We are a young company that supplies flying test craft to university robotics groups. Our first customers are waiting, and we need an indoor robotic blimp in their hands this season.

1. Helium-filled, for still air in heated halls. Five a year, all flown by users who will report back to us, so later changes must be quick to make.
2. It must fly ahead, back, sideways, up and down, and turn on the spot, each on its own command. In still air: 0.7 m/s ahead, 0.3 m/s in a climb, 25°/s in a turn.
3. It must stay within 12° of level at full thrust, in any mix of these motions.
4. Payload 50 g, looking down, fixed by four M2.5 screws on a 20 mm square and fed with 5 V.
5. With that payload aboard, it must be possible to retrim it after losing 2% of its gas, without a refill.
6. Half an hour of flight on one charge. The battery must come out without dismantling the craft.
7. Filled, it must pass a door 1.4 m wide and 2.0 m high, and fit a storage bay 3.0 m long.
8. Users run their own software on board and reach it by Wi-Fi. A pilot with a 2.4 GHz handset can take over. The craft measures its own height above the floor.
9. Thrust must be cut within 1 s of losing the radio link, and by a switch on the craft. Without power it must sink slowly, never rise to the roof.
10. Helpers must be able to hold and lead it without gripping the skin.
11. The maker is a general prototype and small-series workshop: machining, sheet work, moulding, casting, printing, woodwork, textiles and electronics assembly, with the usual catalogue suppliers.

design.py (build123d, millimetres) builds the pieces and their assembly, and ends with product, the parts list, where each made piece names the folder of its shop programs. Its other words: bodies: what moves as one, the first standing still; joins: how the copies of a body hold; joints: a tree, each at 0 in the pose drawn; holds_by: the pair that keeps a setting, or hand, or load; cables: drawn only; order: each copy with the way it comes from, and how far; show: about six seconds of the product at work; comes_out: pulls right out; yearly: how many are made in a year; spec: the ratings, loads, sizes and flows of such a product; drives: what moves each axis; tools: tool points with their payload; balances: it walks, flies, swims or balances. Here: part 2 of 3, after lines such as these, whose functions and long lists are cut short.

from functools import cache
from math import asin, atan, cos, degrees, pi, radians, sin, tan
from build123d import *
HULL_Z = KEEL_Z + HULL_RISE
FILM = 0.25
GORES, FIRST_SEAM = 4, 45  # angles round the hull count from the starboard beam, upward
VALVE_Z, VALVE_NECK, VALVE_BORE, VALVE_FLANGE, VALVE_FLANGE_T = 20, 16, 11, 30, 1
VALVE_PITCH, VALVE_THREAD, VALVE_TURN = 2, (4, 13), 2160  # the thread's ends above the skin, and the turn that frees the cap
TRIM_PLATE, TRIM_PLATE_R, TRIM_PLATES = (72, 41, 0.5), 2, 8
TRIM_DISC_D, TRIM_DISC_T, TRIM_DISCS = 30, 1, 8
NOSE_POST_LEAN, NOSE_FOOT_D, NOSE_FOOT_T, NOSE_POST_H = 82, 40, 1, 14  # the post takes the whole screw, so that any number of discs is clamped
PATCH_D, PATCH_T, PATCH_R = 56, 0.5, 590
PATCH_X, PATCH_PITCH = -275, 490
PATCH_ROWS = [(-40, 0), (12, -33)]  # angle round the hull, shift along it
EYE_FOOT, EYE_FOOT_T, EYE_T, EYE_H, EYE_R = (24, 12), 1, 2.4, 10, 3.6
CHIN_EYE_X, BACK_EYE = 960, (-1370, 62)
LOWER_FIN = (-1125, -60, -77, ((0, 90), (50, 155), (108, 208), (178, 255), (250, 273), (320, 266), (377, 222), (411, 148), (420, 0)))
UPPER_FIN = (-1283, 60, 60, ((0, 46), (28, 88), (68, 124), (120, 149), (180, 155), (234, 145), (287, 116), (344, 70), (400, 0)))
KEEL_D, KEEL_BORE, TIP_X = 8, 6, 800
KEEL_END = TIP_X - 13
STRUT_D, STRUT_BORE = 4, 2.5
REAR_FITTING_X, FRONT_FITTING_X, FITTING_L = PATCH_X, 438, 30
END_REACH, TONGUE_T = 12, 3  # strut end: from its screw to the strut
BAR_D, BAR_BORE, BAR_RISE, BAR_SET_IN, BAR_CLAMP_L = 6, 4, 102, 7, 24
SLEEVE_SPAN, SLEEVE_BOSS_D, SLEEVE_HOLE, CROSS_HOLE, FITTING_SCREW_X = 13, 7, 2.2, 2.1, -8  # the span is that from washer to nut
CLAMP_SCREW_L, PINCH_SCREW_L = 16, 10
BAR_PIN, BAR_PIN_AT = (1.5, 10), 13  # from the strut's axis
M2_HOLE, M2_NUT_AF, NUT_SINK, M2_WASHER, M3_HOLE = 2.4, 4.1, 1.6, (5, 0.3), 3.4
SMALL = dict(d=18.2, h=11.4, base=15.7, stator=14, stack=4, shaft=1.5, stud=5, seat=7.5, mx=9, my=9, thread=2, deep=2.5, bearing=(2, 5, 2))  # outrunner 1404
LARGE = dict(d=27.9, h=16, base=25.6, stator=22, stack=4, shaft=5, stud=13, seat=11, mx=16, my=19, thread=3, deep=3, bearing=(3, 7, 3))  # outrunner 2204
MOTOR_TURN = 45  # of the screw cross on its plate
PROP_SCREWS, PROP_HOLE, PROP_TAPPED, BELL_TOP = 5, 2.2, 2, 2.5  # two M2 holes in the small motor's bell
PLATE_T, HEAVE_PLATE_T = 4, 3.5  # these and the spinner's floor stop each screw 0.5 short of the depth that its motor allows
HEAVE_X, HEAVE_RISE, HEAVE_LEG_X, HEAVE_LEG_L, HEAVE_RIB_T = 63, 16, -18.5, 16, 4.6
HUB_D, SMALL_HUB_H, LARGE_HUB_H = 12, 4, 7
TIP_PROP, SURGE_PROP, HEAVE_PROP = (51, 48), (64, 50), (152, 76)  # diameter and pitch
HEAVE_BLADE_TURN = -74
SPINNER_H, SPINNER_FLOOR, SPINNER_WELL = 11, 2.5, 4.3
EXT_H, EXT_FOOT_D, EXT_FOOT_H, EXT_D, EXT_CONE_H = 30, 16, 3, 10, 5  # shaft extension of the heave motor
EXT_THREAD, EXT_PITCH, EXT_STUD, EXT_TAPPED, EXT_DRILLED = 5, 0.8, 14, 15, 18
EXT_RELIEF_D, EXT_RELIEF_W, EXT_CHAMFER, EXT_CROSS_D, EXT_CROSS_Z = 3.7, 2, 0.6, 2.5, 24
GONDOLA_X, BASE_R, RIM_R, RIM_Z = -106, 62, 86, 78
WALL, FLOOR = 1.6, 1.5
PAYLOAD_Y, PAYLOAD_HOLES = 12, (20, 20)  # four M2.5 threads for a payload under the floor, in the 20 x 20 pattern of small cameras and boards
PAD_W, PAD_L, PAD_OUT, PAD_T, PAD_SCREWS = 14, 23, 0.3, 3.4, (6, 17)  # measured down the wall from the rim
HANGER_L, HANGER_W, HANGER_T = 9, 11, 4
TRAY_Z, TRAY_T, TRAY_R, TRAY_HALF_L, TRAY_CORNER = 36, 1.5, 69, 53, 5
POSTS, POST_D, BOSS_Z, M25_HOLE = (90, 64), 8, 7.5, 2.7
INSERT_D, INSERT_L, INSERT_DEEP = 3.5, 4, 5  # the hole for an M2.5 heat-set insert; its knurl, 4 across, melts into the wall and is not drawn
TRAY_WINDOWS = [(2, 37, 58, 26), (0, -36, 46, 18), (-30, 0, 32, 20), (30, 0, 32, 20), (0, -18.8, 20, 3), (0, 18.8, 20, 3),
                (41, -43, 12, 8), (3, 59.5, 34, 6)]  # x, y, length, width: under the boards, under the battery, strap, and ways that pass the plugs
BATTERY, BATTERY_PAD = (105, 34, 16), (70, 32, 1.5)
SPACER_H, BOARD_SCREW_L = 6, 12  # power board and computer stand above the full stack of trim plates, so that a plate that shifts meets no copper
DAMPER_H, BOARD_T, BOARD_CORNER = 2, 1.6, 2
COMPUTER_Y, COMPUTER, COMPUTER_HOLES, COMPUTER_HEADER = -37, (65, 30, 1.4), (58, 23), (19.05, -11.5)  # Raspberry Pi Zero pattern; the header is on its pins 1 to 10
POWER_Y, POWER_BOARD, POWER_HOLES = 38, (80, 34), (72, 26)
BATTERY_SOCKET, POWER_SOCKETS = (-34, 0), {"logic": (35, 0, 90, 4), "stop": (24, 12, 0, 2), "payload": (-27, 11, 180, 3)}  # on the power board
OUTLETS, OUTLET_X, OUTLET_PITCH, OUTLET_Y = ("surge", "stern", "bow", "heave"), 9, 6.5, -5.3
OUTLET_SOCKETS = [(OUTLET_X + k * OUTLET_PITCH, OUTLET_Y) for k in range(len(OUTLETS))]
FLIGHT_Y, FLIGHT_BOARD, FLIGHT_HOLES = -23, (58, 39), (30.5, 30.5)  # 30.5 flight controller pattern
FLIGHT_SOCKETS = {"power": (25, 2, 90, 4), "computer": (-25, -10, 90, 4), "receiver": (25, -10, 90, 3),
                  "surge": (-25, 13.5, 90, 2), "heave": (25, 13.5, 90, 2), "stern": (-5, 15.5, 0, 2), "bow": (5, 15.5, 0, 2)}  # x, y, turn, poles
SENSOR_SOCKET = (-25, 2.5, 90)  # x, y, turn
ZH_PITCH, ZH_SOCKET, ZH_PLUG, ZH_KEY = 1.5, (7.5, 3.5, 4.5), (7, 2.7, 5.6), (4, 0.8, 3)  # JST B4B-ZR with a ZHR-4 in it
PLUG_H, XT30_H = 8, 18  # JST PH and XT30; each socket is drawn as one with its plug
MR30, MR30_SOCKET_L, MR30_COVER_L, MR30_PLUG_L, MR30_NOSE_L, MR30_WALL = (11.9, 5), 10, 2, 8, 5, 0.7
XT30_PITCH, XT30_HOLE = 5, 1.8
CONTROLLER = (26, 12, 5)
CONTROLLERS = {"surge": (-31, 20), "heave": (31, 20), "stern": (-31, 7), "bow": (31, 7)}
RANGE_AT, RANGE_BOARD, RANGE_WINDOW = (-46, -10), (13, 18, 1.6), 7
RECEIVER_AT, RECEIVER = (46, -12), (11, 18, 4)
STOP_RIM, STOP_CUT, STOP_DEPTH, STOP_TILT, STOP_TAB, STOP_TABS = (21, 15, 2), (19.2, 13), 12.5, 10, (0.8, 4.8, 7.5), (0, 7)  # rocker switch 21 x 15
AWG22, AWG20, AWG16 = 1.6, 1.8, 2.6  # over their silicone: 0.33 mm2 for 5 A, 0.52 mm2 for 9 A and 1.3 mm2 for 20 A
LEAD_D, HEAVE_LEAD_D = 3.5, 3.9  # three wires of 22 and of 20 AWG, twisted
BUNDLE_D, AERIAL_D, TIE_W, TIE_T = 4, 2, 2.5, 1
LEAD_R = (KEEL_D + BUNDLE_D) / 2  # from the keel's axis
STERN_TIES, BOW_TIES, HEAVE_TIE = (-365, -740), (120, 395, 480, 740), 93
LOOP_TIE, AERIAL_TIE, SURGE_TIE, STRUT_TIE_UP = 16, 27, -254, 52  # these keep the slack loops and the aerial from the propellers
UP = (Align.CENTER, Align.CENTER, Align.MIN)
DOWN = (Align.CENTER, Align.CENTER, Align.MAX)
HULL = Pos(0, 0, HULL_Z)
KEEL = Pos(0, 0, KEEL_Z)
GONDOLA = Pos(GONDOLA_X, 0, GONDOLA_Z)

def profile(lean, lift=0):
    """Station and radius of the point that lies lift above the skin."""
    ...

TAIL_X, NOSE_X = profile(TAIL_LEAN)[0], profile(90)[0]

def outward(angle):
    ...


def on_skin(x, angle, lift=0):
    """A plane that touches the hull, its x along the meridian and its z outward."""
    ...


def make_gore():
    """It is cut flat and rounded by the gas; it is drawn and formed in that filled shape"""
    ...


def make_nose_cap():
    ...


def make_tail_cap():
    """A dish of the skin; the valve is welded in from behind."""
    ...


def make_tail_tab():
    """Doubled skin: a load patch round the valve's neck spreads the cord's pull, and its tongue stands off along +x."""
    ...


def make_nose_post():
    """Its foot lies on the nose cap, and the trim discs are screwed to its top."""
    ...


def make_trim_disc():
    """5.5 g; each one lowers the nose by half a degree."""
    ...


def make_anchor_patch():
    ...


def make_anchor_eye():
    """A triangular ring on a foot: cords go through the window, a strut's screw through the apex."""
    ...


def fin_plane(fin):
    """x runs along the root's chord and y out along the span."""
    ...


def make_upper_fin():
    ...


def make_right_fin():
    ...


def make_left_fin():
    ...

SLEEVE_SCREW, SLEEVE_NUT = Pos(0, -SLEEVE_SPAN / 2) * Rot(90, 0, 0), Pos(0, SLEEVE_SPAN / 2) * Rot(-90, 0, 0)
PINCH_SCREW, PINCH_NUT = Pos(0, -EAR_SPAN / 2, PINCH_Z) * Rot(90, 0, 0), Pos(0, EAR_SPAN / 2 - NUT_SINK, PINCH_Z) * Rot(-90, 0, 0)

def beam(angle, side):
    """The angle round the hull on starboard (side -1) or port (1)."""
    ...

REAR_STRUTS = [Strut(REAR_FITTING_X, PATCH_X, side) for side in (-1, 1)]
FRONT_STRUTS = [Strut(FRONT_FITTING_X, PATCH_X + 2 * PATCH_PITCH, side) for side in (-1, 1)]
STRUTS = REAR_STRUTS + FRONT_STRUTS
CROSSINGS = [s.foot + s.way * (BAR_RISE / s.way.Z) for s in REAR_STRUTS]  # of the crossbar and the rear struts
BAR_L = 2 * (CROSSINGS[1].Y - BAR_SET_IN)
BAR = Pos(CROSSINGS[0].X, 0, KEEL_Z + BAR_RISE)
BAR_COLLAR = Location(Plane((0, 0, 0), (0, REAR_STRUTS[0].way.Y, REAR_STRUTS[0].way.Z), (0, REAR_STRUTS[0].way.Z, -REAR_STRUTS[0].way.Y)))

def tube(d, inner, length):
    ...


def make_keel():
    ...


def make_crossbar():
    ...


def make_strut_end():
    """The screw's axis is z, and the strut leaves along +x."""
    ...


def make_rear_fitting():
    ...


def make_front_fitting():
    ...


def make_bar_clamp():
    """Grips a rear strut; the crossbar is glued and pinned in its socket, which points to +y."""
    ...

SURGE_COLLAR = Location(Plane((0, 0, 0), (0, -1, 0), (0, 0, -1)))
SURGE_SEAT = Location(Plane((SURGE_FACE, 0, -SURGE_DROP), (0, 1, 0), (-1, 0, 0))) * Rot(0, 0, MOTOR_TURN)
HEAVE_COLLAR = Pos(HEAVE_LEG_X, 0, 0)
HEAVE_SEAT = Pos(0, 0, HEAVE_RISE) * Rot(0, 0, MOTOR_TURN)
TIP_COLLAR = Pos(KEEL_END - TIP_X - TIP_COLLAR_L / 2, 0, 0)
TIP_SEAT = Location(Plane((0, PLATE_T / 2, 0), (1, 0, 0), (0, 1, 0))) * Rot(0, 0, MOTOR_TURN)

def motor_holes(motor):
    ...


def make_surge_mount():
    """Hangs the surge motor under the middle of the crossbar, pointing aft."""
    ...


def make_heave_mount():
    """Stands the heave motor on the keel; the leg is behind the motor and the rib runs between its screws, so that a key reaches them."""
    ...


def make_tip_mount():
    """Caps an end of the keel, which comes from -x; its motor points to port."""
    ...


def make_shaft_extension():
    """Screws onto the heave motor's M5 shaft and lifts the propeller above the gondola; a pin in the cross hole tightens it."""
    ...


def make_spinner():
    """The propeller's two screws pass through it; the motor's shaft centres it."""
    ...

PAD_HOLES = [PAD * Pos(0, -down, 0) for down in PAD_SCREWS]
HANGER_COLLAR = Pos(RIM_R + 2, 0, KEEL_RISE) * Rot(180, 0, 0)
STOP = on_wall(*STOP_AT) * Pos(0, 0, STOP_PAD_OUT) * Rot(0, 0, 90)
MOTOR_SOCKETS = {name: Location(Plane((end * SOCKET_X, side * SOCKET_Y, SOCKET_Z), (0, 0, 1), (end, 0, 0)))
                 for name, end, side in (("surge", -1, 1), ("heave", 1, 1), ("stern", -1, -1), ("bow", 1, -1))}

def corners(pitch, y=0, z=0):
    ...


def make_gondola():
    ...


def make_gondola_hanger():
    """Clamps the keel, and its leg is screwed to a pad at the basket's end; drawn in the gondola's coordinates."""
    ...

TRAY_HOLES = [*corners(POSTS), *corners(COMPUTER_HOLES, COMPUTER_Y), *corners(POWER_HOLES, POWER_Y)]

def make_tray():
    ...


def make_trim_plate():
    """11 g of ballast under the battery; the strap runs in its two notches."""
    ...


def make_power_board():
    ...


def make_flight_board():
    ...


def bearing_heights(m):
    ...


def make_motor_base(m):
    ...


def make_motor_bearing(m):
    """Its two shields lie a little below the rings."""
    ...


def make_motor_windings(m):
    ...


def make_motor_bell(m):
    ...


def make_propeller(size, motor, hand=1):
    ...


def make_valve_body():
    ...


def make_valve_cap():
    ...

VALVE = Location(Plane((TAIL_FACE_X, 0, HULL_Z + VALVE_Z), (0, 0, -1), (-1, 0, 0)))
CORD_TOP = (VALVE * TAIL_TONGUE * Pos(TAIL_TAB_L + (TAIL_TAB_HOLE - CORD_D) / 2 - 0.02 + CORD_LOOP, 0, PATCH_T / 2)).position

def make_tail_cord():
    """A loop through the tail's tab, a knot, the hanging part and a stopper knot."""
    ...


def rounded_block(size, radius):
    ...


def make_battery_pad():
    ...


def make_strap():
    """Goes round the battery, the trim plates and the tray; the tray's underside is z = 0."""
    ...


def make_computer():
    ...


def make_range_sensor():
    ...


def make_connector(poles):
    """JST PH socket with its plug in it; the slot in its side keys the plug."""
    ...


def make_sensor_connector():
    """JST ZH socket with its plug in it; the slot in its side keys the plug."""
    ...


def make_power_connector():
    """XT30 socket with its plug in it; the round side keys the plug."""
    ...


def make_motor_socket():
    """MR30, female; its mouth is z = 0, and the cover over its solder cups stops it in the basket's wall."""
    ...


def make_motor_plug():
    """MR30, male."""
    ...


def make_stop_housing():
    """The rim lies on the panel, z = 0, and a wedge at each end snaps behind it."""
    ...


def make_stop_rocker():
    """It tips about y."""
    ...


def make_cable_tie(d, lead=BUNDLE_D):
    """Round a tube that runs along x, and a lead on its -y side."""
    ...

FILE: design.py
@cache
def make_cap_screw(d, length):
    """ISO 4762."""
    head, key = {2: (3.8, 1.5), 2.5: (4.5, 2), 3: (5.5, 2.5)}[d]
    with BuildPart() as screw:
        Cylinder(head / 2, d, align=UP)
        chamfer(screw.edges().sort_by(Axis.Z)[-1], d / 10)
        Cylinder(d / 2, length, align=DOWN)
        chamfer(screw.edges().sort_by(Axis.Z)[0], d / 8)
        with BuildSketch(Plane.XY.offset(d)):
            RegularPolygon(key / 2, 6, major_radius=False)
        extrude(amount=-0.55 * d, mode=Mode.SUBTRACT)
    return screw.part


def make_washer_screw(length):
    """An M2 cap screw with a captive washer, whose underside is z = 0."""
    plain = Pos(0, 0, M2_WASHER[1]) * make_cap_screw(2, length)
    with BuildPart() as screw:
        add(plain)
        Cylinder(M2_WASHER[0] / 2, M2_WASHER[1], align=UP)
    return screw.part


def make_bar_pin():
    """ISO 2338."""
    with BuildPart() as pin:
        Cylinder(BAR_PIN[0] / 2, BAR_PIN[1], align=UP)
        chamfer(pin.edges().filter_by(GeomType.CIRCLE), BAR_PIN[0] / 10)
    return pin.part


@cache
def make_nut(d):
    """ISO 4032; the M5 is ISO 7040, with a nylon ring in its crown."""
    flats, height, crown = {2: (4, 1.6, 0), 2.5: (5, 2, 0), 5: (8, 4.7, 1.5)}[d]
    with BuildPart() as nut:
        with BuildSketch():
            RegularPolygon(flats / 2, 6, major_radius=False)
        extrude(amount=height)
        if crown:
            with Locations((0, 0, height)):
                Cone(0.47 * flats, 0.4 * flats, crown, align=UP)
        Hole(d / 2)
    return nut.part


def make_insert():
    with BuildPart() as insert:
        Cylinder(INSERT_D / 2, INSERT_L, align=DOWN)
        Hole(2.5 / 2)
    return insert.part


# ======== Places
ROLLS = [HULL * Rot(FIRST_SEAM + k * 360 / GORES, 0, 0) for k in range(GORES)]
PATCH_STATIONS = [(PATCH_X + shift + k * PATCH_PITCH, beam(angle, side)) for angle, shift in PATCH_ROWS for k in range(3) for side in (-1, 1)]
PATCHES = [on_skin(*station) for station in PATCH_STATIONS]
STRUT_EYES = dict(zip((0, 1, 4, 5), STRUTS))
NOSE_EYE = Plane((NOSE_X + FILM, 0, HULL_Z), (0, 1, 0), (1, 0, 0))
CHIN_EYE = on_skin(CHIN_EYE_X, -90)
EYES = [STRUT_EYES[k].eye if k in STRUT_EYES else Plane(p.origin + p.z_dir * PATCH_T, p.y_dir, p.z_dir) for k, p in enumerate(PATCHES)]
EYES += [NOSE_EYE, CHIN_EYE, on_skin(*BACK_EYE)]
NOSE_POST = Location(on_skin(profile(NOSE_POST_LEAN)[0], 90, FILM))
NOSE_TOP = NOSE_POST * Pos(0, 0, NOSE_POST_H)
RIGHT_FIN = fin_plane(LOWER_FIN)
LEFT_FIN = Plane(*[(v.X, -v.Y, v.Z) for v in (RIGHT_FIN.origin, RIGHT_FIN.x_dir, -RIGHT_FIN.z_dir)])
UPPER_FINS = [HULL * Rot(turn, 0, 0) * HULL.inverse() * Location(fin_plane(UPPER_FIN)) for turn in (0, 2 * UPPER_FIN[1] - 180)]

FITTINGS = [KEEL * Pos(x, 0, 0) for x in (REAR_FITTING_X, FRONT_FITTING_X)]
BAR_CLAMPS = [Pos(CROSSINGS[0]), Pos(CROSSINGS[1]) * Rot(0, 0, 180)]
HEAVE_MOUNT = KEEL * Pos(HEAVE_X, 0, 0)
TIP_MOUNTS = [KEEL * Pos(TIP_X, 0, 0), KEEL * Pos(-TIP_X, 0, 0) * Rot(0, 180, 0)]
HANGERS = [GONDOLA, GONDOLA * Rot(0, 0, 180)]
SLEEVES = {  # where each sleeve's screw crosses its tube, and that tube
    "Rear fitting-1": (FITTINGS[0] * Pos(FITTING_SCREW_X, 0), "Keel-1"),
    "Front fitting-1": (FITTINGS[1] * Pos(FITTING_SCREW_X, 0), "Keel-1"),
    "Gondola hanger-1": (HANGERS[0] * HANGER_COLLAR, "Keel-1"),
    "Gondola hanger-2": (HANGERS[1] * HANGER_COLLAR, "Keel-1"),
    "Heave mount-1": (HEAVE_MOUNT * HEAVE_COLLAR, "Keel-1"),
    "Tip mount-1": (TIP_MOUNTS[0] * TIP_COLLAR, "Keel-1"),
    "Tip mount-2": (TIP_MOUNTS[1] * TIP_COLLAR, "Keel-1"),
    "Surge mount-1": (BAR * SURGE_COLLAR, "Crossbar-1"),
}
BAR_PINS = [place * Pos(-BAR_PIN[1] / 2, BAR_PIN_AT, 0) * Rot(0, 90, 0) for place in BAR_CLAMPS]
PAD_PLACES = [hanger * hole for hanger in HANGERS for hole in PAD_HOLES]
# M2 screws and their nuts: eight sleeves, two bar clamps, four at the hangers, four at the strut ends
CLAMP_SCREWS = [place * SLEEVE_SCREW for place, _ in SLEEVES.values()]
PINCH_SCREWS = [place * BAR_COLLAR * PINCH_SCREW for place in BAR_CLAMPS]
HANGER_SCREWS = [place * Pos(0, 0, HANGER_T) for place in PAD_PLACES]
STRUT_SCREWS = [s.end * Pos(0, 0, -EYE_T / 2) * Rot(180, 0, 0) for s in STRUTS]
CLAMP_NUTS = [*(place * SLEEVE_NUT for place, _ in SLEEVES.values()), *(place * BAR_COLLAR * PINCH_NUT for place in BAR_CLAMPS),
              *(place * Pos(0, 0, NUT_SINK - PAD_T) * Rot(180, 0, 0) for place in PAD_PLACES), *(s.end * Pos(0, 0, EYE_T / 2 + TONGUE_T - NUT_SINK) for s in STRUTS)]

SMALL_MOTORS = {"surge": BAR * SURGE_SEAT, "bow": TIP_MOUNTS[0] * TIP_SEAT, "stern": TIP_MOUNTS[1] * TIP_SEAT}
SMALL_ROTORS = [place * Rot(0, 0, 90 - MOTOR_TURN) for place in SMALL_MOTORS.values()]
SMALL_HUBS = [place * Pos(0, 0, SMALL["h"]) for place in SMALL_ROTORS]
HEAVE_MOTOR = HEAVE_MOUNT * HEAVE_SEAT
HEAVE_HUB = HEAVE_MOTOR * Pos(0, 0, LARGE["h"] + EXT_H) * Rot(0, 0, HEAVE_BLADE_TURN - MOTOR_TURN)
SMALL_SCREWS = [place * Pos(x, y, -PLATE_T) * Rot(180, 0, 0) for place in SMALL_MOTORS.values() for x, y in motor_holes(SMALL)]
LARGE_SCREWS = [HEAVE_MOTOR * Pos(x, y, -HEAVE_PLATE_T) * Rot(180, 0, 0) for x, y in motor_holes(LARGE)]
HUB_SCREWS = [hub * Pos(side * PROP_SCREWS / 2, 0, SMALL_HUB_H + SPINNER_FLOOR) for hub in SMALL_HUBS for side in (-1, 1)]

DECK_Z = TRAY_Z + TRAY_T
BOARDS_Z, FLIGHT_Z = DECK_Z + SPACER_H, BOSS_Z + DAMPER_H
PAD_Z = DECK_Z + TRIM_PLATES * TRIM_PLATE[2]
BATTERY_Z = PAD_Z + BATTERY_PAD[2]
DECK_HOLES = [GONDOLA * hole for hole in TRAY_HOLES[4:]]
INSERTS = [GONDOLA * p for p in (*corners(POSTS, 0, TRAY_Z), *corners(FLIGHT_HOLES, FLIGHT_Y, BOSS_Z), *corners(PAYLOAD_HOLES, PAYLOAD_Y, BOSS_Z))]
FLIGHT_TOP, POWER_TOP = GONDOLA * Pos(0, FLIGHT_Y, FLIGHT_Z + BOARD_T), GONDOLA * Pos(0, POWER_Y, BOARDS_Z + BOARD_T)
CONNECTORS = {name: (top * Pos(x, y) * Rot(0, 0, turn), poles)
              for top, sockets in ((POWER_TOP, POWER_SOCKETS), (FLIGHT_TOP, FLIGHT_SOCKETS)) for name, (x, y, turn, poles) in sockets.items()}
SENSOR_CONNECTOR = FLIGHT_TOP * Pos(*SENSOR_SOCKET[:2]) * Rot(0, 0, SENSOR_SOCKET[2])
POWER_PLUGS = [POWER_TOP * Pos(*at) * Rot(0, 0, -90) for at in (BATTERY_SOCKET, *OUTLET_SOCKETS)]
COMPUTER_PLACE = GONDOLA * Pos(0, COMPUTER_Y, BOARDS_Z) * Rot(0, 0, 180)  # its ports and its aerial face the basket's wall, with room for a plug
STOP_PIVOT = GONDOLA * STOP * Pos(0, 0, STOP_RIM[2] / 2)
CONTROLLER_PLACES = {name: GONDOLA * Pos(x, y, FLOOR) * Rot(0, 0, 0 if x > 0 else 180) for name, (x, y) in CONTROLLERS.items()}  # x points to the motor's socket
KEEL_TIES = [*(KEEL * Pos(x, 0, 0) for x in (*STERN_TIES, *BOW_TIES)), *(KEEL * Pos(x, 0, 0) * Rot(0, 0, 180) for x in (HEAVE_TIE, SURGE_TIE)),
             KEEL * Pos(LOOP_TIE, 0, 0) * Rot(0, 180, 0)]
STRUT_TIE = Location(Plane(REAR_STRUTS[1].foot + REAR_STRUTS[1].way * STRUT_TIE_UP, REAR_STRUTS[1].way, Vector(1, 0, 0).cross(REAR_STRUTS[1].way)))

if __name__ == "__main__":
    gore, patch, eye, upper_fin = make_gore(), make_anchor_patch(), make_anchor_eye(), make_upper_fin()
    rear_strut, front_strut = (tube(STRUT_D, STRUT_BORE, struts[0].length) for struts in (REAR_STRUTS, FRONT_STRUTS))
    strut_end, bar_clamp, tip_mount, hanger = make_strut_end(), make_bar_clamp(), make_tip_mount(), make_gondola_hanger()
    base, bearing, windings, bell = make_motor_base(SMALL), make_motor_bearing(SMALL), make_motor_windings(SMALL), make_motor_bell(SMALL)
    insert, spacer, damper, tie = make_insert(), tube(5, M25_HOLE, SPACER_H), tube(6, M25_HOLE, DAMPER_H), make_cable_tie(KEEL_D)
    controller, trim_plate, trim_disc, spinner = rounded_block(CONTROLLER, 1.5), make_trim_plate(), make_trim_disc(), make_spinner()
    motor_socket, motor_plug, power_plug = make_motor_socket(), make_motor_plug(), make_power_connector()
    clamp_screw, pinch_screw, bar_pin = make_washer_screw(CLAMP_SCREW_L), make_washer_screw(PINCH_SCREW_L), make_bar_pin()
    assembly = Compound(children=[
        *[place * gore for place in ROLLS],  # Gore
        HULL * make_nose_cap(),  # Nose cap-1
        HULL * make_tail_cap(),  # Tail cap-1
        VALVE * make_tail_tab(),  # Tail tab-1
        VALVE * make_valve_body(),  # Valve body-1
        VALVE * make_valve_cap(),  # Valve cap-1
        Pos(CORD_TOP) * make_tail_cord(),  # Tail cord-1
        *[Location(place) * patch for place in PATCHES],  # Anchor patch
        *[Location(place) * eye for place in EYES],  # Anchor eye
        NOSE_POST * make_nose_post(),  # Nose post-1
        *[NOSE_TOP * Pos(0, 0, k * TRIM_DISC_T) * trim_disc for k in range(TRIM_DISCS)],  # Trim disc
        NOSE_TOP * Pos(0, 0, TRIM_DISCS * TRIM_DISC_T) * make_cap_screw(2.5, 12),  # Trim screw-1
        *[place * upper_fin for place in UPPER_FINS],  # Upper fin
        Location(RIGHT_FIN) * make_right_fin(),  # Right fin-1
        Location(LEFT_FIN) * make_left_fin(),  # Left fin-1
        KEEL * make_keel(),  # Keel-1
        FITTINGS[0] * make_rear_fitting(),  # Rear fitting-1
        FITTINGS[1] * make_front_fitting(),  # Front fitting-1
        *[s.tube * rear_strut for s in REAR_STRUTS],  # Rear strut
        *[s.tube * front_strut for s in FRONT_STRUTS],  # Front strut
        *[s.end * strut_end for s in STRUTS],  # Strut end
        BAR * Rot(0, 0, 90) * make_crossbar(),  # Crossbar-1
        *[place * bar_clamp for place in BAR_CLAMPS],  # Bar clamp
        *[place * bar_pin for place in BAR_PINS],  # Bar pin
        BAR * make_surge_mount(),  # Surge mount-1
        HEAVE_MOUNT * make_heave_mount(),  # Heave mount-1
        *[place * tip_mount for place in TIP_MOUNTS],  # Tip mount
        *[place * clamp_screw for place in CLAMP_SCREWS],  # Clamp screw
        *[place * pinch_screw for place in PINCH_SCREWS],  # Pinch screw
        *[place * make_cap_screw(2, 8) for place in HANGER_SCREWS],  # Hanger screw
        *[place * make_cap_screw(2, 6) for place in STRUT_SCREWS],  # Strut screw
        *[place * make_nut(2) for place in CLAMP_NUTS],  # Clamp nut
        *[place * tie for place in KEEL_TIES],  # Cable tie
        STRUT_TIE * make_cable_tie(STRUT_D),  # Strut tie-1
        KEEL * Pos(AERIAL_TIE, 0, 0) * Rot(90, 0, 0) * make_cable_tie(KEEL_D, AERIAL_D),  # Aerial tie-1
        *[place * base for place in SMALL_MOTORS.values()],  # Small motor base
        *[place * Pos(0, 0, z) * bearing for place in SMALL_MOTORS.values() for z in bearing_heights(SMALL)],  # Small motor bearing
        *[place * windings for place in SMALL_MOTORS.values()],  # Small motor windings
        *[place * bell for place in SMALL_ROTORS],  # Small motor bell
        *[place * make_cap_screw(2, 6) for place in SMALL_SCREWS],  # Small motor screw
        SMALL_HUBS[0] * make_propeller(SURGE_PROP, SMALL),  # Surge propeller-1
        SMALL_HUBS[1] * make_propeller(TIP_PROP, SMALL),  # Bow propeller-1
        SMALL_HUBS[2] * make_propeller(TIP_PROP, SMALL, -1),  # Stern propeller-1
        SMALL_HUBS[0] * Pos(0, 0, SMALL_HUB_H) * spinner,  # Surge spinner-1
        *[hub * Pos(0, 0, SMALL_HUB_H) * spinner for hub in SMALL_HUBS[1:]],  # Tip spinner
        *[place * make_cap_screw(2, 8) for place in HUB_SCREWS],  # Propeller screw
        HEAVE_MOTOR * make_motor_base(LARGE),  # Heave motor base-1
        *[HEAVE_MOTOR * Pos(0, 0, z) * make_motor_bearing(LARGE) for z in bearing_heights(LARGE)],  # Heave motor bearing
        HEAVE_MOTOR * make_motor_windings(LARGE),  # Heave motor windings-1
        HEAVE_MOTOR * make_motor_bell(LARGE),  # Heave motor bell-1
        *[place * make_cap_screw(3, 6) for place in LARGE_SCREWS],  # Heave motor screw
        HEAVE_MOTOR * Pos(0, 0, LARGE["h"]) * make_shaft_extension(),  # Shaft extension-1
        HEAVE_HUB * make_propeller(HEAVE_PROP, LARGE),  # Heave propeller-1
        HEAVE_HUB * Pos(0, 0, LARGE_HUB_H) * make_nut(5),  # Propeller nut-1
        GONDOLA * make_gondola(),  # Gondola-1
        *[place * hanger for place in HANGERS],  # Gondola hanger
        *[place * insert for place in (*INSERTS, NOSE_TOP)],  # Insert
        *[place * controller for place in CONTROLLER_PLACES.values()],  # Motor controller
        *[GONDOLA * place * motor_socket for place in MOTOR_SOCKETS.values()],  # Motor socket
        *[GONDOLA * place * motor_plug for place in MOTOR_SOCKETS.values()],  # Motor plug
        GONDOLA * STOP * make_stop_housing(),  # Stop switch housing-1
        STOP_PIVOT * Rot(0, STOP_TILT, 0) * make_stop_rocker(),  # Stop switch rocker-1
        GONDOLA * Pos(*RANGE_AT, FLOOR) * make_range_sensor(),  # Height sensor-1
        GONDOLA * Pos(*RECEIVER_AT, FLOOR) * rounded_block(RECEIVER, 1),  # Receiver-1
        *[place * damper for place in INSERTS[4:8]],  # Damper
        GONDOLA * Pos(0, FLIGHT_Y, FLIGHT_Z) * make_flight_board(),  # Flight board-1
        GONDOLA * Pos(0, 0, TRAY_Z) * make_tray(),  # Tray-1
        *[place * Pos(0, 0, TRAY_T) * make_cap_screw(2.5, 8) for place in INSERTS[:4]],  # Insert screw
        *[place * Pos(0, 0, DAMPER_H + BOARD_T) * make_cap_screw(2.5, 8) for place in INSERTS[4:8]],  # Insert screw
        *[place * Pos(0, 0, DECK_Z) * spacer for place in DECK_HOLES],  # Spacer
        COMPUTER_PLACE * make_computer(),  # Computer-1
        GONDOLA * Pos(0, POWER_Y, BOARDS_Z) * make_power_board(),  # Power board-1
        *[place * make_connector(4) for place, poles in CONNECTORS.values() if poles == 4],  # Four pole connector
        *[place * make_connector(3) for place, poles in CONNECTORS.values() if poles == 3],  # Three pole connector
        *[place * make_connector(2) for place, poles in CONNECTORS.values() if poles == 2],  # Two pole connector
        SENSOR_CONNECTOR * make_sensor_connector(),  # Sensor connector-1
        *[place * power_plug for place in POWER_PLUGS],  # Power connector
        *[place * Pos(0, 0, BOARDS_Z + COMPUTER[2]) * make_cap_screw(2.5, BOARD_SCREW_L) for place in DECK_HOLES[:4]],  # Board screw
        *[place * Pos(0, 0, BOARDS_Z + BOARD_T) * make_cap_screw(2.5, BOARD_SCREW_L) for place in DECK_HOLES[4:]],  # Board screw
        *[place * Pos(0, 0, TRAY_Z) * Rot(180, 0, 0) * make_nut(2.5) for place in DECK_HOLES],  # Board nut
        *[GONDOLA * Pos(0, 0, DECK_Z + k * TRIM_PLATE[2]) * trim_plate for k in range(TRIM_PLATES)],  # Trim plate
        GONDOLA * Pos(0, 0, PAD_Z) * make_battery_pad(),  # Battery pad-1
        GONDOLA * Pos(0, 0, BATTERY_Z) * rounded_block(BATTERY, 3),  # Battery-1
        GONDOLA * Pos(0, 0, TRAY_Z) * make_strap(),  # Battery strap-1
    ])


# ======== Cables
def cable(d, finish, points, start=None, end=None):
    """Each point takes the way from the one before it to the one after."""
    points = [Vector(p) for p in points]
    steps = [(b - a).normalized() for a, b in zip(points, points[1:])]
    ways = [Vector(start or steps[0]), *(a + b for a, b in zip(steps, steps[1:])), Vector(end or steps[-1])]
    return {"d": d, "finish": finish, "through": [["airframe", [round(v, 2) for v in p], [round(v, 3) for v in w.normalized()]] for p, w in zip(points, ways)]}


def inside(*points):
    return [Vector(p) + GONDOLA.position for p in points]


def by_keel(*points):
    return [Vector(p) + KEEL.position for p in points]


def wound(first, last, turns):
    """A lead wound round the keel from one tie to the next."""
    steps = 8 * turns
    return by_keel(*[(first + (last - first) * k / steps, -LEAD_R * cos(k * pi / 4), -LEAD_R * sin(k * pi / 4)) for k in range(steps + 1)])


def three_wires(d, near, loop, far, start, end, side):
    """A motor's three phases lie in a bundle, spread in their slack loop, and enter the motor side by side under its bell."""
    points, frames = [*near, *loop, *far], []
    for _, _, way in reversed(cable(d, "", points, start, end)["through"]):
        side = (Vector(side) - Vector(way) * Vector(way).dot(Vector(side))).normalized()
        frames.insert(0, (side, side.cross(Vector(way))))
    tight = d / 2 / cos(pi / 6)
    spreads = [(tight, tight)] * len(near) + [(2 * d, 2 * d)] * len(loop) + [(tight, tight)] * (len(far) - 2) + [(2 * tight, 0)] * 2
    return [cable(d, "black rubber", [p + u * (a * sin(turn)) + v * (b * cos(turn)) for p, (u, v), (a, b) in zip(points, frames, spreads)], start, end)
            for turn in (0, 2 * pi / 3, 4 * pi / 3)]


def controller_point(name, along, z=CONTROLLER[2]):
    """along counts from the controller's middle toward its motor end."""
    return (CONTROLLER_PLACES[name] * Pos(along, 0, z)).position


def plug_top(name, along=0):
    return (CONNECTORS[name][0] * Pos(along, 0, PLUG_H)).position


def motor_outlet(name, out=MR30_PLUG_L):
    return (GONDOLA * MOTOR_SOCKETS[name] * Pos(0, 0, out)).position


def pigtail(name):
    """Three phases from a socket in the basket's end, down past the tray to their controller."""
    (x, y), first = CONTROLLERS[name], MOTOR_SOCKETS[name].position.Y
    end = 1 if x > 0 else -1
    bend = [(end * along, first + share * (y - first), z) for along, share, z in ((55.7, 0, 35.6), (51.8, 0.15, 27), (48.5, 0.6, 15))]
    return cable(HEAVE_LEAD_D if name == "heave" else LEAD_D, "black rubber",
                 [motor_outlet(name, -MR30_SOCKET_L - MR30_COVER_L), *inside(*bend), controller_point(name, 11)], (-end, 0, 0))


def power_pin(k, pole):
    """Top of an XT30 plug: pole 0 is plus, at its flat side, and 1 minus, at its round side."""
    return (POWER_PLUGS[k] * Pos(XT30_PITCH * (0.5 - pole), 0, XT30_H)).position


def supply_wire(k, pole):
    """From a controller under the tray, up through the tray's port window and over the power board to its plug."""
    x, y = CONTROLLERS[OUTLETS[k]]
    start, lane, plug = controller_point(OUTLETS[k], (1.2 if x > 0 else -1.2) * (2 * pole - 1) - 10), 7 * k + 2.4 * pole - 9, OUTLET_SOCKETS[k][0]
    way, x = TRAY_WINDOWS[-1][1], start.X - GONDOLA_X
    under = [((2 * x + lane) / 3, 13, 18), (lane, 31, 24)] if y < 15 else [((2 * x + lane) / 3, 28, 17)]
    return cable(AWG20, POLES[pole], [start, *inside(*under, (lane, 51, 25), (lane, way, 38), (lane + 1, way - 1, 57), ((lane + plug) / 2, 50, 73 - 3 * pole),
                                                     (plug, 37 + 4 * pole, 75 - 4 * pole)), power_pin(k + 1, pole)], RISE, FALL)


def stop_wire(k):
    """From a tab of the stop switch, round the tray's front end to the power board."""
    tab = GONDOLA * STOP * Pos(STOP_TABS[k], 0, -STOP_DEPTH - STOP_TAB[2])
    way = inside((21 + k, 35 + 2 * k, 26 + 5 * k), (30, 24.5, 26 + 3 * k), (46, 24, 25 + 2 * k), (59 - k, 28, 33 + 2 * k), (56 - 2 * k, 37, 56), (37, 48, 66 - 2 * k))
    return cable(1.1, "white rubber", [tab.position, *way, plug_top("stop", 2 * k - 1)], -Plane(tab).z_dir, FALL)


def by_strut(along):
    return (STRUT_TIE * Pos(along, -(STRUT_D + BUNDLE_D) / 2, 0)).position


def tip_lead(way, run):
    """The three phases of the bow (way 1) or stern motor (-1) stay bundled along their run, and lie flat on the mount's plate where they pass the bell."""
    last = by_keel(*[(way * (TIP_X - back), y, z) for back, y, z in ((47, -5.4, -3), (35, -2.5, -9.5), (22, 1.6, -13.5), (11.5, 2.9, -10.8), (5.55, 2.9, -5.55))])
    return three_wires(AWG22, run, [], last, (way, 0, 0), (way, 0, 1), (way, 0, -1))


RISE, FALL, POLES = (0, 0, 1), (0, 0, -1), ("red rubber", "black rubber")

# Rails
#   battery  11.1 V from the 3S 1500 mAh pack, by 16 AWG wires and an XT30 plug to the power board
#   motors   11.1 V, 7.6 A with all four at full throttle (9.5 A on a full pack): behind the 15 A blade fuse F1 and the P-FETs Q1 and Q2, which conduct
#            only while the stop switch on the basket's wall is on and the flight board holds RUN high. RUN drops 0.5 s after the radio link is lost;
#            if the program hangs, the processor's watchdog resets it and a resistor pulls RUN low
#   logic    5 V, 0.6 A from the step-down converter, on a 2 A fuse of its own from the battery: flight board, computer, receiver; 0.5 A more for a payload
#   sensors  3.3 V, 0.1 A from the flight board's regulator: its processor and motion sensor, and the height sensor
# Consumers
#   surge motor, 1.5 A at full throttle, bow and stern motor, 0.9 A each, and heave motor, 4.3 A: a reversible controller each, fed by two 20 AWG wires
#   from an XT30 plug and a fuse of its own (4 A; heave 7 A), and commanded over a two-core lead from the flight board; three phases of 22 AWG
#   (heave 20 AWG) go to an MR30 socket in the basket's end, where the motor is plugged in from outside
#   stop switch: two wires to the power board; payload: the three-pole socket on the power board, and the computer's camera and USB ports
#   height sensor: 3.3 V and I2C, four cores of 28 AWG to the JST ZH socket; receiver: PPM, three cores
#   computer: 5 V and serial link, four cores, on a header that the missing pin 7 keys
#   The flight board is programmed once, before the tray goes in, and after that over the serial link
CABLES = [
    *tip_lead(-1, [
        motor_outlet("stern"), *by_keel((-203, -4, -64), (-219, -4, -83), (-250, -4, -95), (-290, -3, -91), (-327, -3, -74), (-344, -4, -46), (-343, -6, -19), (-351, -6, -4.5)),
        *wound(*STERN_TIES, 3)]),

    *tip_lead(1, [
        motor_outlet("bow"), *by_keel((-8, -4, -63), (10, -4, -76), (40, -3, -82), (76, -4, -79), (99, -6, -62), (83, -10, -43), (50, -12, -43), (17, -12, -50), (-6, -12, -46),
                                      (-11, -11, -28), (-1, -8, -8), (LOOP_TIE, -LEAD_R, 0), (30, -6.6, -3), (45, -6.5, -7), (64, -6.5, -4), (93, -7, 0)),
        *wound(*BOW_TIES[:2], 2), *by_keel((410, -5, -4.2), (426, -3, -8.2), (450, -3, -8.2), (466, -5, -4.2)), *wound(*BOW_TIES[2:], 2)]),
    *three_wires(AWG22, [motor_outlet("surge")], by_keel((-215, 5, -66), (-245, 5, -80), (-274, 5, -82), (-295, 7, -67), (-303, 10, -46)),
                 [*by_keel((-293, 12, -24), (-277, 11, -10), (-263, 8.5, -2.5), (SURGE_TIE, LEAD_R, 0), (-247, 10, 6), (-251, 17, 15), (-264, 22, 24)), by_strut(-10), by_strut(0), by_strut(8),
                  *by_keel((-270, 38, 61), (-275, 20, 69), (-278, 9.5, 76.5), (-278, 5.5, 80.5))],
                 (-1, 0, 0), (0, -1, 1), (0, 1, 1)),
    *three_wires(AWG20, [motor_outlet("heave"), *by_keel((-13, 4, -63))], by_keel((-10, 6, -81), (-5, 7, -105), (13, 8, -126), (38, 9, -130), (63, 10, -117), (80, 12, -88)),
                 by_keel((99, 10, -45), (109, 7, -12), (101, LEAD_R, -0.5), (HEAVE_TIE, LEAD_R, 0), (87, 8, 1), (83, 13, 5), (81, 16.5, 12), (77, 14, 17), (72, 9, 17)),
                 (1, 0, 0), (-1, -1, 0), (1, -1, 0)),
    *[pigtail(name) for name in CONTROLLERS],
    *[supply_wire(k, pole) for k in range(len(OUTLETS)) for pole in (0, 1)],
    *[cable(AWG16, POLES[pole], [*inside((-BATTERY[0] / 2, 4 - 6 * pole, 54), (-64 - 3 * pole, 12 - 4 * pole, 60), (-57 - 4 * pole, 27 + 2 * pole, 73), (-45, 35.5 + 5 * pole, 75)),
                                 power_pin(0, pole)], (-1, 0, 0), FALL) for pole in (0, 1)],
    *[stop_wire(k) for k in range(len(STOP_TABS))],
    *[cable(1.6, "white rubber", [plug_top(name), *inside(*way), controller_point(name, 2)], RISE, FALL)
      for name, way in (("surge", [(-27, -3, 30), (-31, 13, 27)]), ("heave", [(27, -3, 30), (31, 13, 27)]),
                        ("stern", [(-12, -4, 27), (-27, 4, 22)]), ("bow", [(12, -4, 27), (27, 4, 22)]))],
    cable(2, "grey rubber", [plug_top("power"), *inside((32, -13, 29), (41, 4, 31), (50, 15, 30), (57.5, 20, 38), (54, 26, 56), (42.5, 33, 64)), plug_top("logic")], RISE, FALL),
    cable(2, "grey rubber", [plug_top("computer"), *inside((-16, -35, 28), (12, -40, 29), (33, -43, 29), (42, -45, 39), (40, -45, 57), (24, -41, 65), (-8, -29, 65)),
                             (COMPUTER_PLACE * Pos(*COMPUTER_HEADER, COMPUTER[2] + 8.5)).position], RISE, FALL),
    cable(1.8, "grey rubber", [plug_top("receiver"), *inside((35, -25, 26), (RECEIVER_AT[0] - 2, RECEIVER_AT[1] - 2, FLOOR + RECEIVER[2]))], RISE, FALL),
    cable(2, "grey rubber", [(SENSOR_CONNECTOR * Pos(0, 0, ZH_PLUG[2])).position, *inside((-38, -19, 29), (RANGE_AT[0] - 4, RANGE_AT[1] - 6, FLOOR + RANGE_BOARD[2]))], RISE, FALL),
    # The receiver's aerial lies in a stiff nylon tube, which is tied under the keel and points down, away from the heave propeller
    cable(AERIAL_D, "light grey plastic", [*inside((RECEIVER_AT[0] + 3, RECEIVER_AT[1] - 2, FLOOR + RECEIVER[2]), (54, -18, 19), (66, -25, 30)),
                                           *by_keel((-22, -26, -50), (-5, -19, -30), (11, -5, -12), (AERIAL_TIE, 0, -(KEEL_D + AERIAL_D) / 2), (47, 0, -10), (79, 0, -20), (112, 0, -40), (139, 0, -68))], RISE),
    # Handling cords at the nose and under it, each ending in a loop
    cable(3, "pink fabric", [NOSE_EYE.from_local_coords((0, -EYE_T / 2, EYE_H)), *by_keel((1068, 0, 800), (1068, 0, 500), (1058, 0, 295), (1030, 0, 165), (1058, 0, 120),
                                                                                         (1092, 0, 165), (1062, 0, 295))], FALL),
    cable(3, "pink fabric", [CHIN_EYE.from_local_coords((0, 0, EYE_H + EYE_R)), *by_keel((960, 0, 600), (952, 0, 490), (968, 0, 432), (986, 0, 480), (964, 0, 600))], FALL),
]


# ======== Order of assembly
def copies(name, first, last=None):
    return [f"{name}-{k}" for k in range(first, (last or first) + 1)]


def put(names, way, travel=20):
    way = Plane(way).z_dir if isinstance(way, Location) else Vector(way)
    return {"put": [names] if isinstance(names, str) else names, "from": [round(v, 6) for v in way.normalized()], "travel": travel}


def group(name, first, *steps):
    return {"group": name, "steps": [{"put": [first]}, *steps]}


def nut(k):
    return put(f"Clamp nut-{k + 1}", CLAMP_NUTS[k], 4)


def tighten(*pieces):
    """The nuts that lie in these pieces, and their screws."""
    screws = [(f"{name} screw-{k + 1}", place) for name, places in (("Clamp", CLAMP_SCREWS), ("Pinch", PINCH_SCREWS), ("Hanger", HANGER_SCREWS)) for k, place in enumerate(places)]
    return [step for k, piece in enumerate(NUT_HOLDERS) if piece in pieces for step in (nut(k), put(*screws[k], 20))]


def small_motor(k):
    return [f"Small motor {part}-{k}" for part in ("base", "windings", "bell")] + copies("Small motor bearing", 2 * k - 1, 2 * k)


ROTORS = {"surge": ("Surge mount-1", "Surge propeller-1", "Surge spinner-1"), "bow": ("Tip mount-1", "Bow propeller-1", "Tip spinner-1"),
          "stern": ("Tip mount-2", "Stern propeller-1", "Tip spinner-2")}
HEAVE_PARTS = [f"Heave motor {part}-1" for part in ("base", "windings", "bell")] + copies("Heave motor bearing", 1, 2)
FLIGHT_CONNECTORS = [*copies("Four pole connector", 2, 3), "Sensor connector-1", "Three pole connector-2", *copies("Two pole connector", 2, 5)]
POWER_CONNECTORS = ["Four pole connector-1", "Three pole connector-1", "Two pole connector-1", *copies("Power connector", 1, len(POWER_PLUGS))]
STOP_SWITCH = ["Stop switch housing-1", "Stop switch rocker-1"]
NUT_HOLDERS = [*SLEEVES, *copies("Bar clamp", 1, 2), *["Gondola-1"] * len(PAD_PLACES), *copies("Strut end", 1, len(STRUTS))]
NOSE_INSERT = f"Insert-{len(INSERTS) + 1}"
MODULES = ["Height sensor-1", "Receiver-1"]
TIES = [*copies("Cable tie", 1, len(KEEL_TIES)), "Aerial tie-1"]
STRUT_NAMES = [*copies("Rear strut", 1, 2), *copies("Front strut", 1, 2)]
FIN_ROOTS = {"Upper fin-1": UPPER_FIN[1], "Upper fin-2": 180 - UPPER_FIN[1], "Right fin-1": LOWER_FIN[1], "Left fin-1": 180 - LOWER_FIN[1]}
FORE, AFT, PORT = (1, 0, 0), (-1, 0, 0), (0, 1, 0)
STRUT_FIRST = NUT_HOLDERS.index("Strut end-1")


def gore_at(angle):
    return f"Gore-{int((180 - angle - FIRST_SEAM) % 360 // (360 / GORES)) + 1}"


ORDER = [
    *[group(f"{name} thruster", mount, put(small_motor(k + 1), SMALL_MOTORS[name]), put(copies("Small motor screw", 4 * k + 1, 4 * k + 4), SMALL_SCREWS[4 * k], 8),
            put(propeller, SMALL_MOTORS[name]), put(spinner_name, SMALL_MOTORS[name]), put(copies("Propeller screw", 2 * k + 1, 2 * k + 2), SMALL_MOTORS[name]))
      for k, (name, (mount, propeller, spinner_name)) in enumerate(ROTORS.items())],
    group("heave thruster", "Heave mount-1", put(HEAVE_PARTS, RISE), put(copies("Heave motor screw", 1, 4), FALL, 25),
          put("Shaft extension-1", RISE), put("Heave propeller-1", RISE), put("Propeller nut-1", RISE)),
    group("crossbar", "Crossbar-1", put("@surge thruster", (0, 1, 0), 120), *tighten("Surge mount-1"), put("Bar clamp-1", (0, -1, 0)), put("Bar clamp-2", (0, 1, 0)),
          put(copies("Bar pin", 1, 2), FORE)),
    group("battery", "Battery-1", put("Battery pad-1", FALL)),
    group("flight board", "Flight board-1", put(FLIGHT_CONNECTORS, RISE)),
    group("power board", "Power board-1", put(POWER_CONNECTORS, RISE)),
    group("tray", "Tray-1", put(copies("Spacer", 1, 8), RISE), put("Computer-1", RISE), put("@power board", RISE),
          put(copies("Board screw", 1, 8), RISE), put(copies("Board nut", 1, 8), FALL), *[put(name, RISE) for name in copies("Trim plate", 1, TRIM_PLATES)],
          put("@battery", RISE, 40), {"put": ["Battery strap-1"], "in_place": "wound"}),
    group("gondola", "Gondola-1", put(copies("Insert", 1, len(INSERTS)), RISE, 80), put(MODULES, RISE, 80), put(copies("Damper", 1, 4), RISE, 80),
          put(copies("Motor controller", 1, 4), RISE, 80), *[put(f"Motor socket-{k + 1}", -Plane(place).z_dir) for k, place in enumerate(MOTOR_SOCKETS.values())],
          put(STOP_SWITCH, STOP, 25), put("@flight board", RISE, 80), put(copies("Insert screw", 5, 8), RISE, 80), put("@tray", RISE, 60), put(copies("Insert screw", 1, 4), RISE, 60),
          put("Gondola hanger-1", FORE), put("Gondola hanger-2", AFT), *tighten("Gondola-1")),
    group("keel", "Keel-1", put("@gondola", AFT, 790),
          put("@heave thruster", FORE, 760), put("Front fitting-1", FORE, 380), put("Rear fitting-1", AFT, 540),
          put("@bow thruster", FORE, 30), put("@stern thruster", AFT, 30), *tighten(*(name for name, (_, held) in SLEEVES.items() if held == "Keel-1")),
          put("Rear strut-1", STRUTS[0].way), put("@crossbar", STRUTS[0].way, 620), put("Rear strut-2", STRUTS[1].way, 160), *tighten("Bar clamp-1", "Bar clamp-2"),
          put("Front strut-1", STRUTS[2].way), put("Front strut-2", STRUTS[3].way),
          *[step for k, s in enumerate(STRUTS) for step in (put(f"Strut end-{k + 1}", s.way), nut(STRUT_FIRST + k))],
          *[put(f"Motor plug-{k + 1}", place, 10) for k, place in enumerate(MOTOR_SOCKETS.values())],
          {"put": [*TIES, "Strut tie-1"], "in_place": "tied"}),
    group("tail", "Tail cap-1", put("Valve body-1", FORE), put("Tail tab-1", AFT), put("Valve cap-1", AFT)),
    group("nose trim", "Nose post-1", put(NOSE_INSERT, NOSE_POST), *[put(name, NOSE_POST) for name in copies("Trim disc", 1, TRIM_DISCS)], put("Trim screw-1", NOSE_POST)),
    # The flat-cut gores are welded on the table, length by length and from outside; the last seam lies on a PTFE strip, which is drawn out at the nose.
    {"put": ["Gore-1"]},
    *[put(f"Gore-{k + 1}", ROLLS[k], 40) for k in range(1, GORES)],
    put("Nose cap-1", FORE, 30), put("@tail", AFT, 30), put("@nose trim", NOSE_POST),
    *[put(f"Anchor patch-{k + 1}", place.z_dir, 10) for k, place in enumerate(PATCHES)],
    *[put(f"Anchor eye-{k + 1}", place.z_dir, 10) for k, place in enumerate(EYES)],
    *[put(name, outward(angle)) for name, angle in FIN_ROOTS.items()],
    put("@keel", FALL, 60), *[put(f"Strut screw-{k + 1}", place, 12) for k, place in enumerate(STRUT_SCREWS)],
    {"put": ["Tail cord-1"], "in_place": "tied"},
]

# The frame's M2 screws are tightened to 0.05 N m, which puts 8 MPa on the nylon under a washer.
# Every screw, and the shaft extension's thread, gets a thread locker that doesn't attack plastics; it is not listed
JOINS = [
    # In each lap the film melts through the scrim onto the film below; where a cap crosses a seam, the melt fills the step
    *[[f"Gore-{k + 1}", f"Gore-{(k + 1) % GORES + 1}", "weld"] for k in range(GORES)],
    *[[cap, name, "weld"] for cap in ("Nose cap-1", "Tail cap-1") for name in copies("Gore", 1, GORES)],
    ["Valve body-1", "Tail cap-1", "weld"], ["Tail tab-1", "Tail cap-1", "weld"],
    ["Tail cord-1", "Tail tab-1", "tie"],  # knotted through the hole, and drawn as a closed loop
    ["Nose post-1", "Nose cap-1", "glue"], [NOSE_INSERT, "Nose post-1", "press"],
    *[[f"Anchor patch-{k + 1}", gore_at(angle), "glue"] for k, (_, angle) in enumerate(PATCH_STATIONS)],
    *[[f"Anchor eye-{k + 1}", name, "glue"] for k, name in enumerate([*copies("Anchor patch", 1, len(PATCHES)), "Nose cap-1", gore_at(-90), gore_at(BACK_EYE[1])])],
    *[[name, gore_at(angle), "glue"] for name, angle in FIN_ROOTS.items()],
    *[[name, other, "glue"] for k, name in enumerate(STRUT_NAMES) for other in (f"Strut end-{k + 1}", "Rear fitting-1" if k < 2 else "Front fitting-1")],
    *[join for k in (1, 2) for join in (["Crossbar-1", f"Bar clamp-{k}", "glue"], [f"Bar pin-{k}", f"Bar clamp-{k}", "glue"], [f"Bar clamp-{k}", f"Rear strut-{k}", "clamp"])],
    *[[name, held, "clamp"] for name, (_, held) in SLEEVES.items()],
    *[[f"Clamp nut-{k + 1}", name, "glue"] for k, name in enumerate(NUT_HOLDERS)],
    *[[name, "Keel-1", "tie"] for name in TIES], ["Strut tie-1", "Rear strut-2", "tie"],
    *[[name, "Gondola-1", "press"] for name in copies("Insert", 1, len(INSERTS))],  # knurled and melted in
    *[[name, "Gondola-1", "glue"] for name in (*copies("Motor controller", 1, 4), *MODULES)],  # by double-sided tape, which peels off
    *[join for k in range(len(MOTOR_SOCKETS)) for join in ([f"Motor socket-{k + 1}", "Gondola-1", "glue"], [f"Motor plug-{k + 1}", f"Motor socket-{k + 1}", "press"])],
    [STOP_SWITCH[0], "Gondola-1", "snap"],
    *[[name, "Flight board-1", "solder"] for name in FLIGHT_CONNECTORS],
    *[[name, "Power board-1", "solder"] for name in POWER_CONNECTORS],
    ["Battery pad-1", "Battery-1", "glue"],
    *[["Battery strap-1", name, "tie"] for name in ("Battery-1", "Tray-1", *copies("Trim plate", 1, TRIM_PLATES))],
]


def made(folder, material, finish, **more):
    return {"folder": folder, "material": material, "finish": finish, **more}


def bought(name, material, finish, grams, **more):
    return {"bought": name, "material": material, "finish": finish, "grams": grams, **more}


def carbon(d, inner, length, kind="pultruded"):
    return bought(f"{kind} carbon tube {d} x {inner}, {length:.0f} long", "carbon fibre", "black plastic", round(pi / 4 * (d * d - inner * inner) * length * 1.55e-3, 1))


def thread(male, d, pitch, start, end):
    return {"male": male, "d": d, "pitch": pitch, "from": list(start), "to": list(end)}


def washer_screw(length, grams):
    return bought(f"socket cap screw M2 x {length} with captive washer", "stainless steel", "steel", grams, threads=[thread(True, 2, 0.4, (0, 0, 0), (0, 0, M2_WASHER[1] - length))])


def base_threads(m, pitch):
    return [thread(False, m["thread"], pitch, (x, y, 0), (x, y, m["deep"])) for x, y in motor_holes(m)]


def spin(name, seat, axis):
    return {"name": name, "type": "hinge", "on": "airframe", "moves": f"{name} rotor", "at": list(seat.position), "axis": axis}


SMALL_NAME, LARGE_NAME = "brushless motor 1404, 2900 KV, on two ball bearings", "brushless motor 2204, 1400 KV, on two ball bearings"
VALVE_NAME, WHITE = "weld-in screw valve for inflatables, 11 mm bore", "white plastic"
STOP_NAME = "snap-in rocker switch 21 x 15 with a plain red rocker, 1-pole, 6 A"

product = {
    "name": "Indoor robotic blimp",
    "yearly": 5,
    "balances": True,  # it floats; neither the gas nor its lift is listed
    "pieces": {
        "Gore": made("gore", "fabric", WHITE),
        "Nose cap": made("nose_cap", "fabric", WHITE),
        "Tail cap": made("tail_cap", "fabric", WHITE),
        "Tail tab": made("tail_tab", "fabric", WHITE),
        "Anchor patch": made("anchor_patch", "fabric", WHITE),
        "Anchor eye": made("anchor_eye", "PA12", WHITE),
        "Upper fin": made("upper_fin", "card", "#ecebf7 plastic"),
        "Right fin": made("right_fin", "card", "#ecebf7 plastic"),
        "Left fin": made("left_fin", "card", "#ecebf7 plastic"),
        "Nose post": made("nose_post", "PA12", WHITE),
        "Trim disc": made("trim_disc", "stainless steel 304", "stainless steel"),
        "Rear fitting": made("rear_fitting", "PA12", WHITE),
        "Front fitting": made("front_fitting", "PA12", WHITE),
        "Strut end": made("strut_end", "PA12", WHITE),
        "Bar clamp": made("bar_clamp", "PA12", "black plastic"),
        "Surge mount": made("surge_mount", "PA12", WHITE),
        "Heave mount": made("heave_mount", "PA12", WHITE),
        "Tip mount": made("tip_mount", "PA12", WHITE),
        "Surge spinner": made("spinner", "PA12", "#c8d22c plastic"),
        "Tip spinner": made("spinner", "PA12", "#3aa0d8 plastic"),
        "Shaft extension": made("shaft_extension", "aluminium 7075-T6", "aluminium", threads=[
            thread(False, EXT_THREAD, EXT_PITCH, (0, 0, 0), (0, 0, EXT_TAPPED)), thread(True, EXT_THREAD, EXT_PITCH, (0, 0, EXT_H + EXT_RELIEF_W), (0, 0, EXT_H + EXT_STUD))]),
        "Gondola": made("gondola", "PA12", WHITE),
        "Gondola hanger": made("gondola_hanger", "PA12", WHITE),
        "Tray": made("tray", "phenolic laminate", "#5d8a62 plastic"),
        "Trim plate": made("trim_plate", "stainless steel 304", "stainless steel"),
        "Power board": made("power_board", "FR4", "green plastic"),
        "Flight board": made("flight_board", "FR4", "green plastic"),
        "Keel": carbon(KEEL_D, KEEL_BORE, 2 * KEEL_END, "roll-wrapped"),
        "Rear strut": carbon(STRUT_D, STRUT_BORE, REAR_STRUTS[0].length),
        "Front strut": carbon(STRUT_D, STRUT_BORE, FRONT_STRUTS[0].length),
        "Crossbar": carbon(BAR_D, BAR_BORE, BAR_L, "roll-wrapped"),
        "Valve body": bought(VALVE_NAME, "TPU", "clear", 3, threads=[thread(True, VALVE_NECK, VALVE_PITCH, *((0, 0, z) for z in VALVE_THREAD))]),
        "Valve cap": bought(VALVE_NAME, "TPU", "clear", 2.5, threads=[thread(False, VALVE_NECK, VALVE_PITCH, *((0, 0, z) for z in VALVE_THREAD))]),
        "Tail cord": bought("braided polyester cord 4 mm", "polyester cord", "pink fabric", 13, flexible=True),
        "Small motor base": bought(SMALL_NAME, "aluminium 7075", "black anodised", 0.9, threads=base_threads(SMALL, 0.4)),
        "Small motor bearing": bought(SMALL_NAME, "bearing steel", "steel", 0.2),
        "Small motor windings": bought(SMALL_NAME, "copper on silicon steel", "copper", 4.0),
        "Small motor bell": bought(SMALL_NAME, "aluminium and steel", "aluminium", 4.2, threads=[
            thread(False, 2, 0.4, (side * PROP_SCREWS / 2, 0, SMALL["h"]), (side * PROP_SCREWS / 2, 0, SMALL["h"] - PROP_TAPPED)) for side in (-1, 1)]),
        "Heave motor base": bought(LARGE_NAME, "aluminium 7075", "black anodised", 2.6, threads=base_threads(LARGE, 0.5)),
        "Heave motor bearing": bought(LARGE_NAME, "bearing steel", "steel", 0.45),
        "Heave motor windings": bought(LARGE_NAME, "copper on silicon steel", "copper", 10.5),
        "Heave motor bell": bought(LARGE_NAME, "aluminium and steel", "grey anodised", 11.0, threads=[
            thread(True, EXT_THREAD, EXT_PITCH, (0, 0, LARGE["h"]), (0, 0, LARGE["h"] + LARGE["stud"]))]),
        "Surge propeller": bought("propeller 2.5 x 2 inch, two blades, T-mount", "PC", "black plastic", 0.9),
        "Bow propeller": bought("propeller 2 x 1.9 inch, two blades, T-mount, right-handed", "PC", "dark grey plastic", 0.7),
        "Stern propeller": bought("propeller 2 x 1.9 inch, two blades, T-mount, left-handed", "PC", "dark grey plastic", 0.7),
        "Heave propeller": bought("propeller 6 x 3 inch, two blades, bore 5", "PC", "black plastic", 4.2),
        "Motor controller": bought("reversible brushless speed controller 20 A, 2S to 4S, sleeved", "circuit board", "black plastic", 6),
        "Computer": bought("single-board computer Raspberry Pi Zero W, 5 V 1.5 W", "circuit board", "green plastic", 10),
        "Receiver": bought("radio receiver module 2.4 GHz, PPM, 5 V 0.2 W", "circuit board", "black plastic", 2),
        "Height sensor": bought("time-of-flight distance sensor module VL53L1X, 3.3 V 0.06 W", "circuit board", "green plastic", 1),
        "Battery": bought("lithium polymer battery 3S 11.1 V 1500 mAh with 20 A protection board and thermistor", "lithium polymer", "black plastic", 125),
        "Battery pad": bought("self-adhesive anti-slip battery pad 70 x 32 x 1.5", "foam", "black rubber", 0.7),
        "Battery strap": bought("hook-and-loop strap 16 x 200", "nylon webbing", "black fabric", 2, flexible=True),
        "Power connector": bought("XT30 connector pair, 15 A", "PA6", "yellow plastic", 2),
        "Motor socket": bought("MR30 connector, female, 3 poles, 15 A", "PA6", "black plastic", 1.2),
        "Motor plug": bought("MR30 connector, male, 3 poles, 15 A", "PA6", "black plastic", 1),
        "Stop switch housing": bought(STOP_NAME, "pa66", "black plastic", 2.8),
        "Stop switch rocker": bought(STOP_NAME, "pa66", "red plastic", 0.9),
        **{f"{name} pole connector": bought(f"JST PH connector pair, {poles} poles, 2 A", "PA6", WHITE, poles / 10) for name, poles in (("Two", 2), ("Three", 3), ("Four", 4))},
        "Sensor connector": bought("JST ZH connector pair, 4 poles, 1 A", "PA6", WHITE, 0.2),
        **{f"{name} tie": bought("cable tie 2.5 x 100, nylon, 80 N", "pa66", "black plastic", 0.3, flexible=True) for name in ("Cable", "Strut", "Aerial")},
        "Damper": bought("silicone damping ring 6 x 2.7 x 2", "silicone", "blue rubber", 0.1),
        "Spacer": bought(f"round spacer M2.5 x {SPACER_H}, bore 2.7, outside 5, nylon", "nylon", WHITE, 0.1),
        "Insert": {"bought": "INSERT M2.5x4"},
        "Clamp screw": washer_screw(CLAMP_SCREW_L, 0.55),
        "Pinch screw": washer_screw(PINCH_SCREW_L, 0.4),
        "Bar pin": {"bought": "ISO2338 1.5x10"},
        "Hanger screw": {"bought": "ISO4762 M2x8"},
        "Trim screw": {"bought": "ISO4762 M2.5x12"},
        "Propeller screw": {"bought": "ISO4762 M2x8"},
        "Strut screw": {"bought": "ISO4762 M2x6"},
        "Small motor screw": {"bought": "ISO4762 M2x6"},
        "Heave motor screw": {"bought": "ISO4762 M3x6"},
        "Insert screw": {"bought": "ISO4762 M2.5x8"},
        "Board screw": {"bought": f"ISO4762 M2.5x{BOARD_SCREW_L}"},
        "Clamp nut": {"bought": "ISO4032 M2"},
        "Board nut": {"bought": "ISO4032 M2.5"},
        "Propeller nut": {"bought": "ISO7040 M5"},
    },
    "bodies": {
        "airframe": [],
        **{f"{name} rotor": [f"Small motor bell-{k + 1}", *parts[1:], *copies("Propeller screw", 2 * k + 1, 2 * k + 2)] for k, (name, parts) in enumerate(ROTORS.items())},
        "heave rotor": ["Heave motor bell-1", "Shaft extension-1", "Heave propeller-1", "Propeller nut-1"],
        "valve cap": ["Valve cap-1"],
        "stop rocker": [STOP_SWITCH[1]],
    },
    "joins": JOINS,
    # Turning forward, the surge rotor drives the craft ahead, the heave rotor up, and bow and stern rotor swing its nose to port;
    # turning against each other, these two push it sideways
    "joints": [*(spin(name, seat, FORE if name == "surge" else PORT) for name, seat in SMALL_MOTORS.items()), spin("heave", HEAVE_MOTOR, RISE),
               {"name": "valve", "type": "screw", "on": "airframe", "moves": "valve cap", "at": list(VALVE.position), "axis": AFT, "pitch": VALVE_PITCH, "range": [0, VALVE_TURN], "comes_out": True},
               {"name": "stop", "type": "hinge", "on": "airframe", "moves": "stop rocker", "at": list(STOP_PIVOT.position), "axis": list(Plane(STOP_PIVOT).y_dir),
                "range": [-2 * STOP_TILT, 0], "holds_by": STOP_SWITCH}],
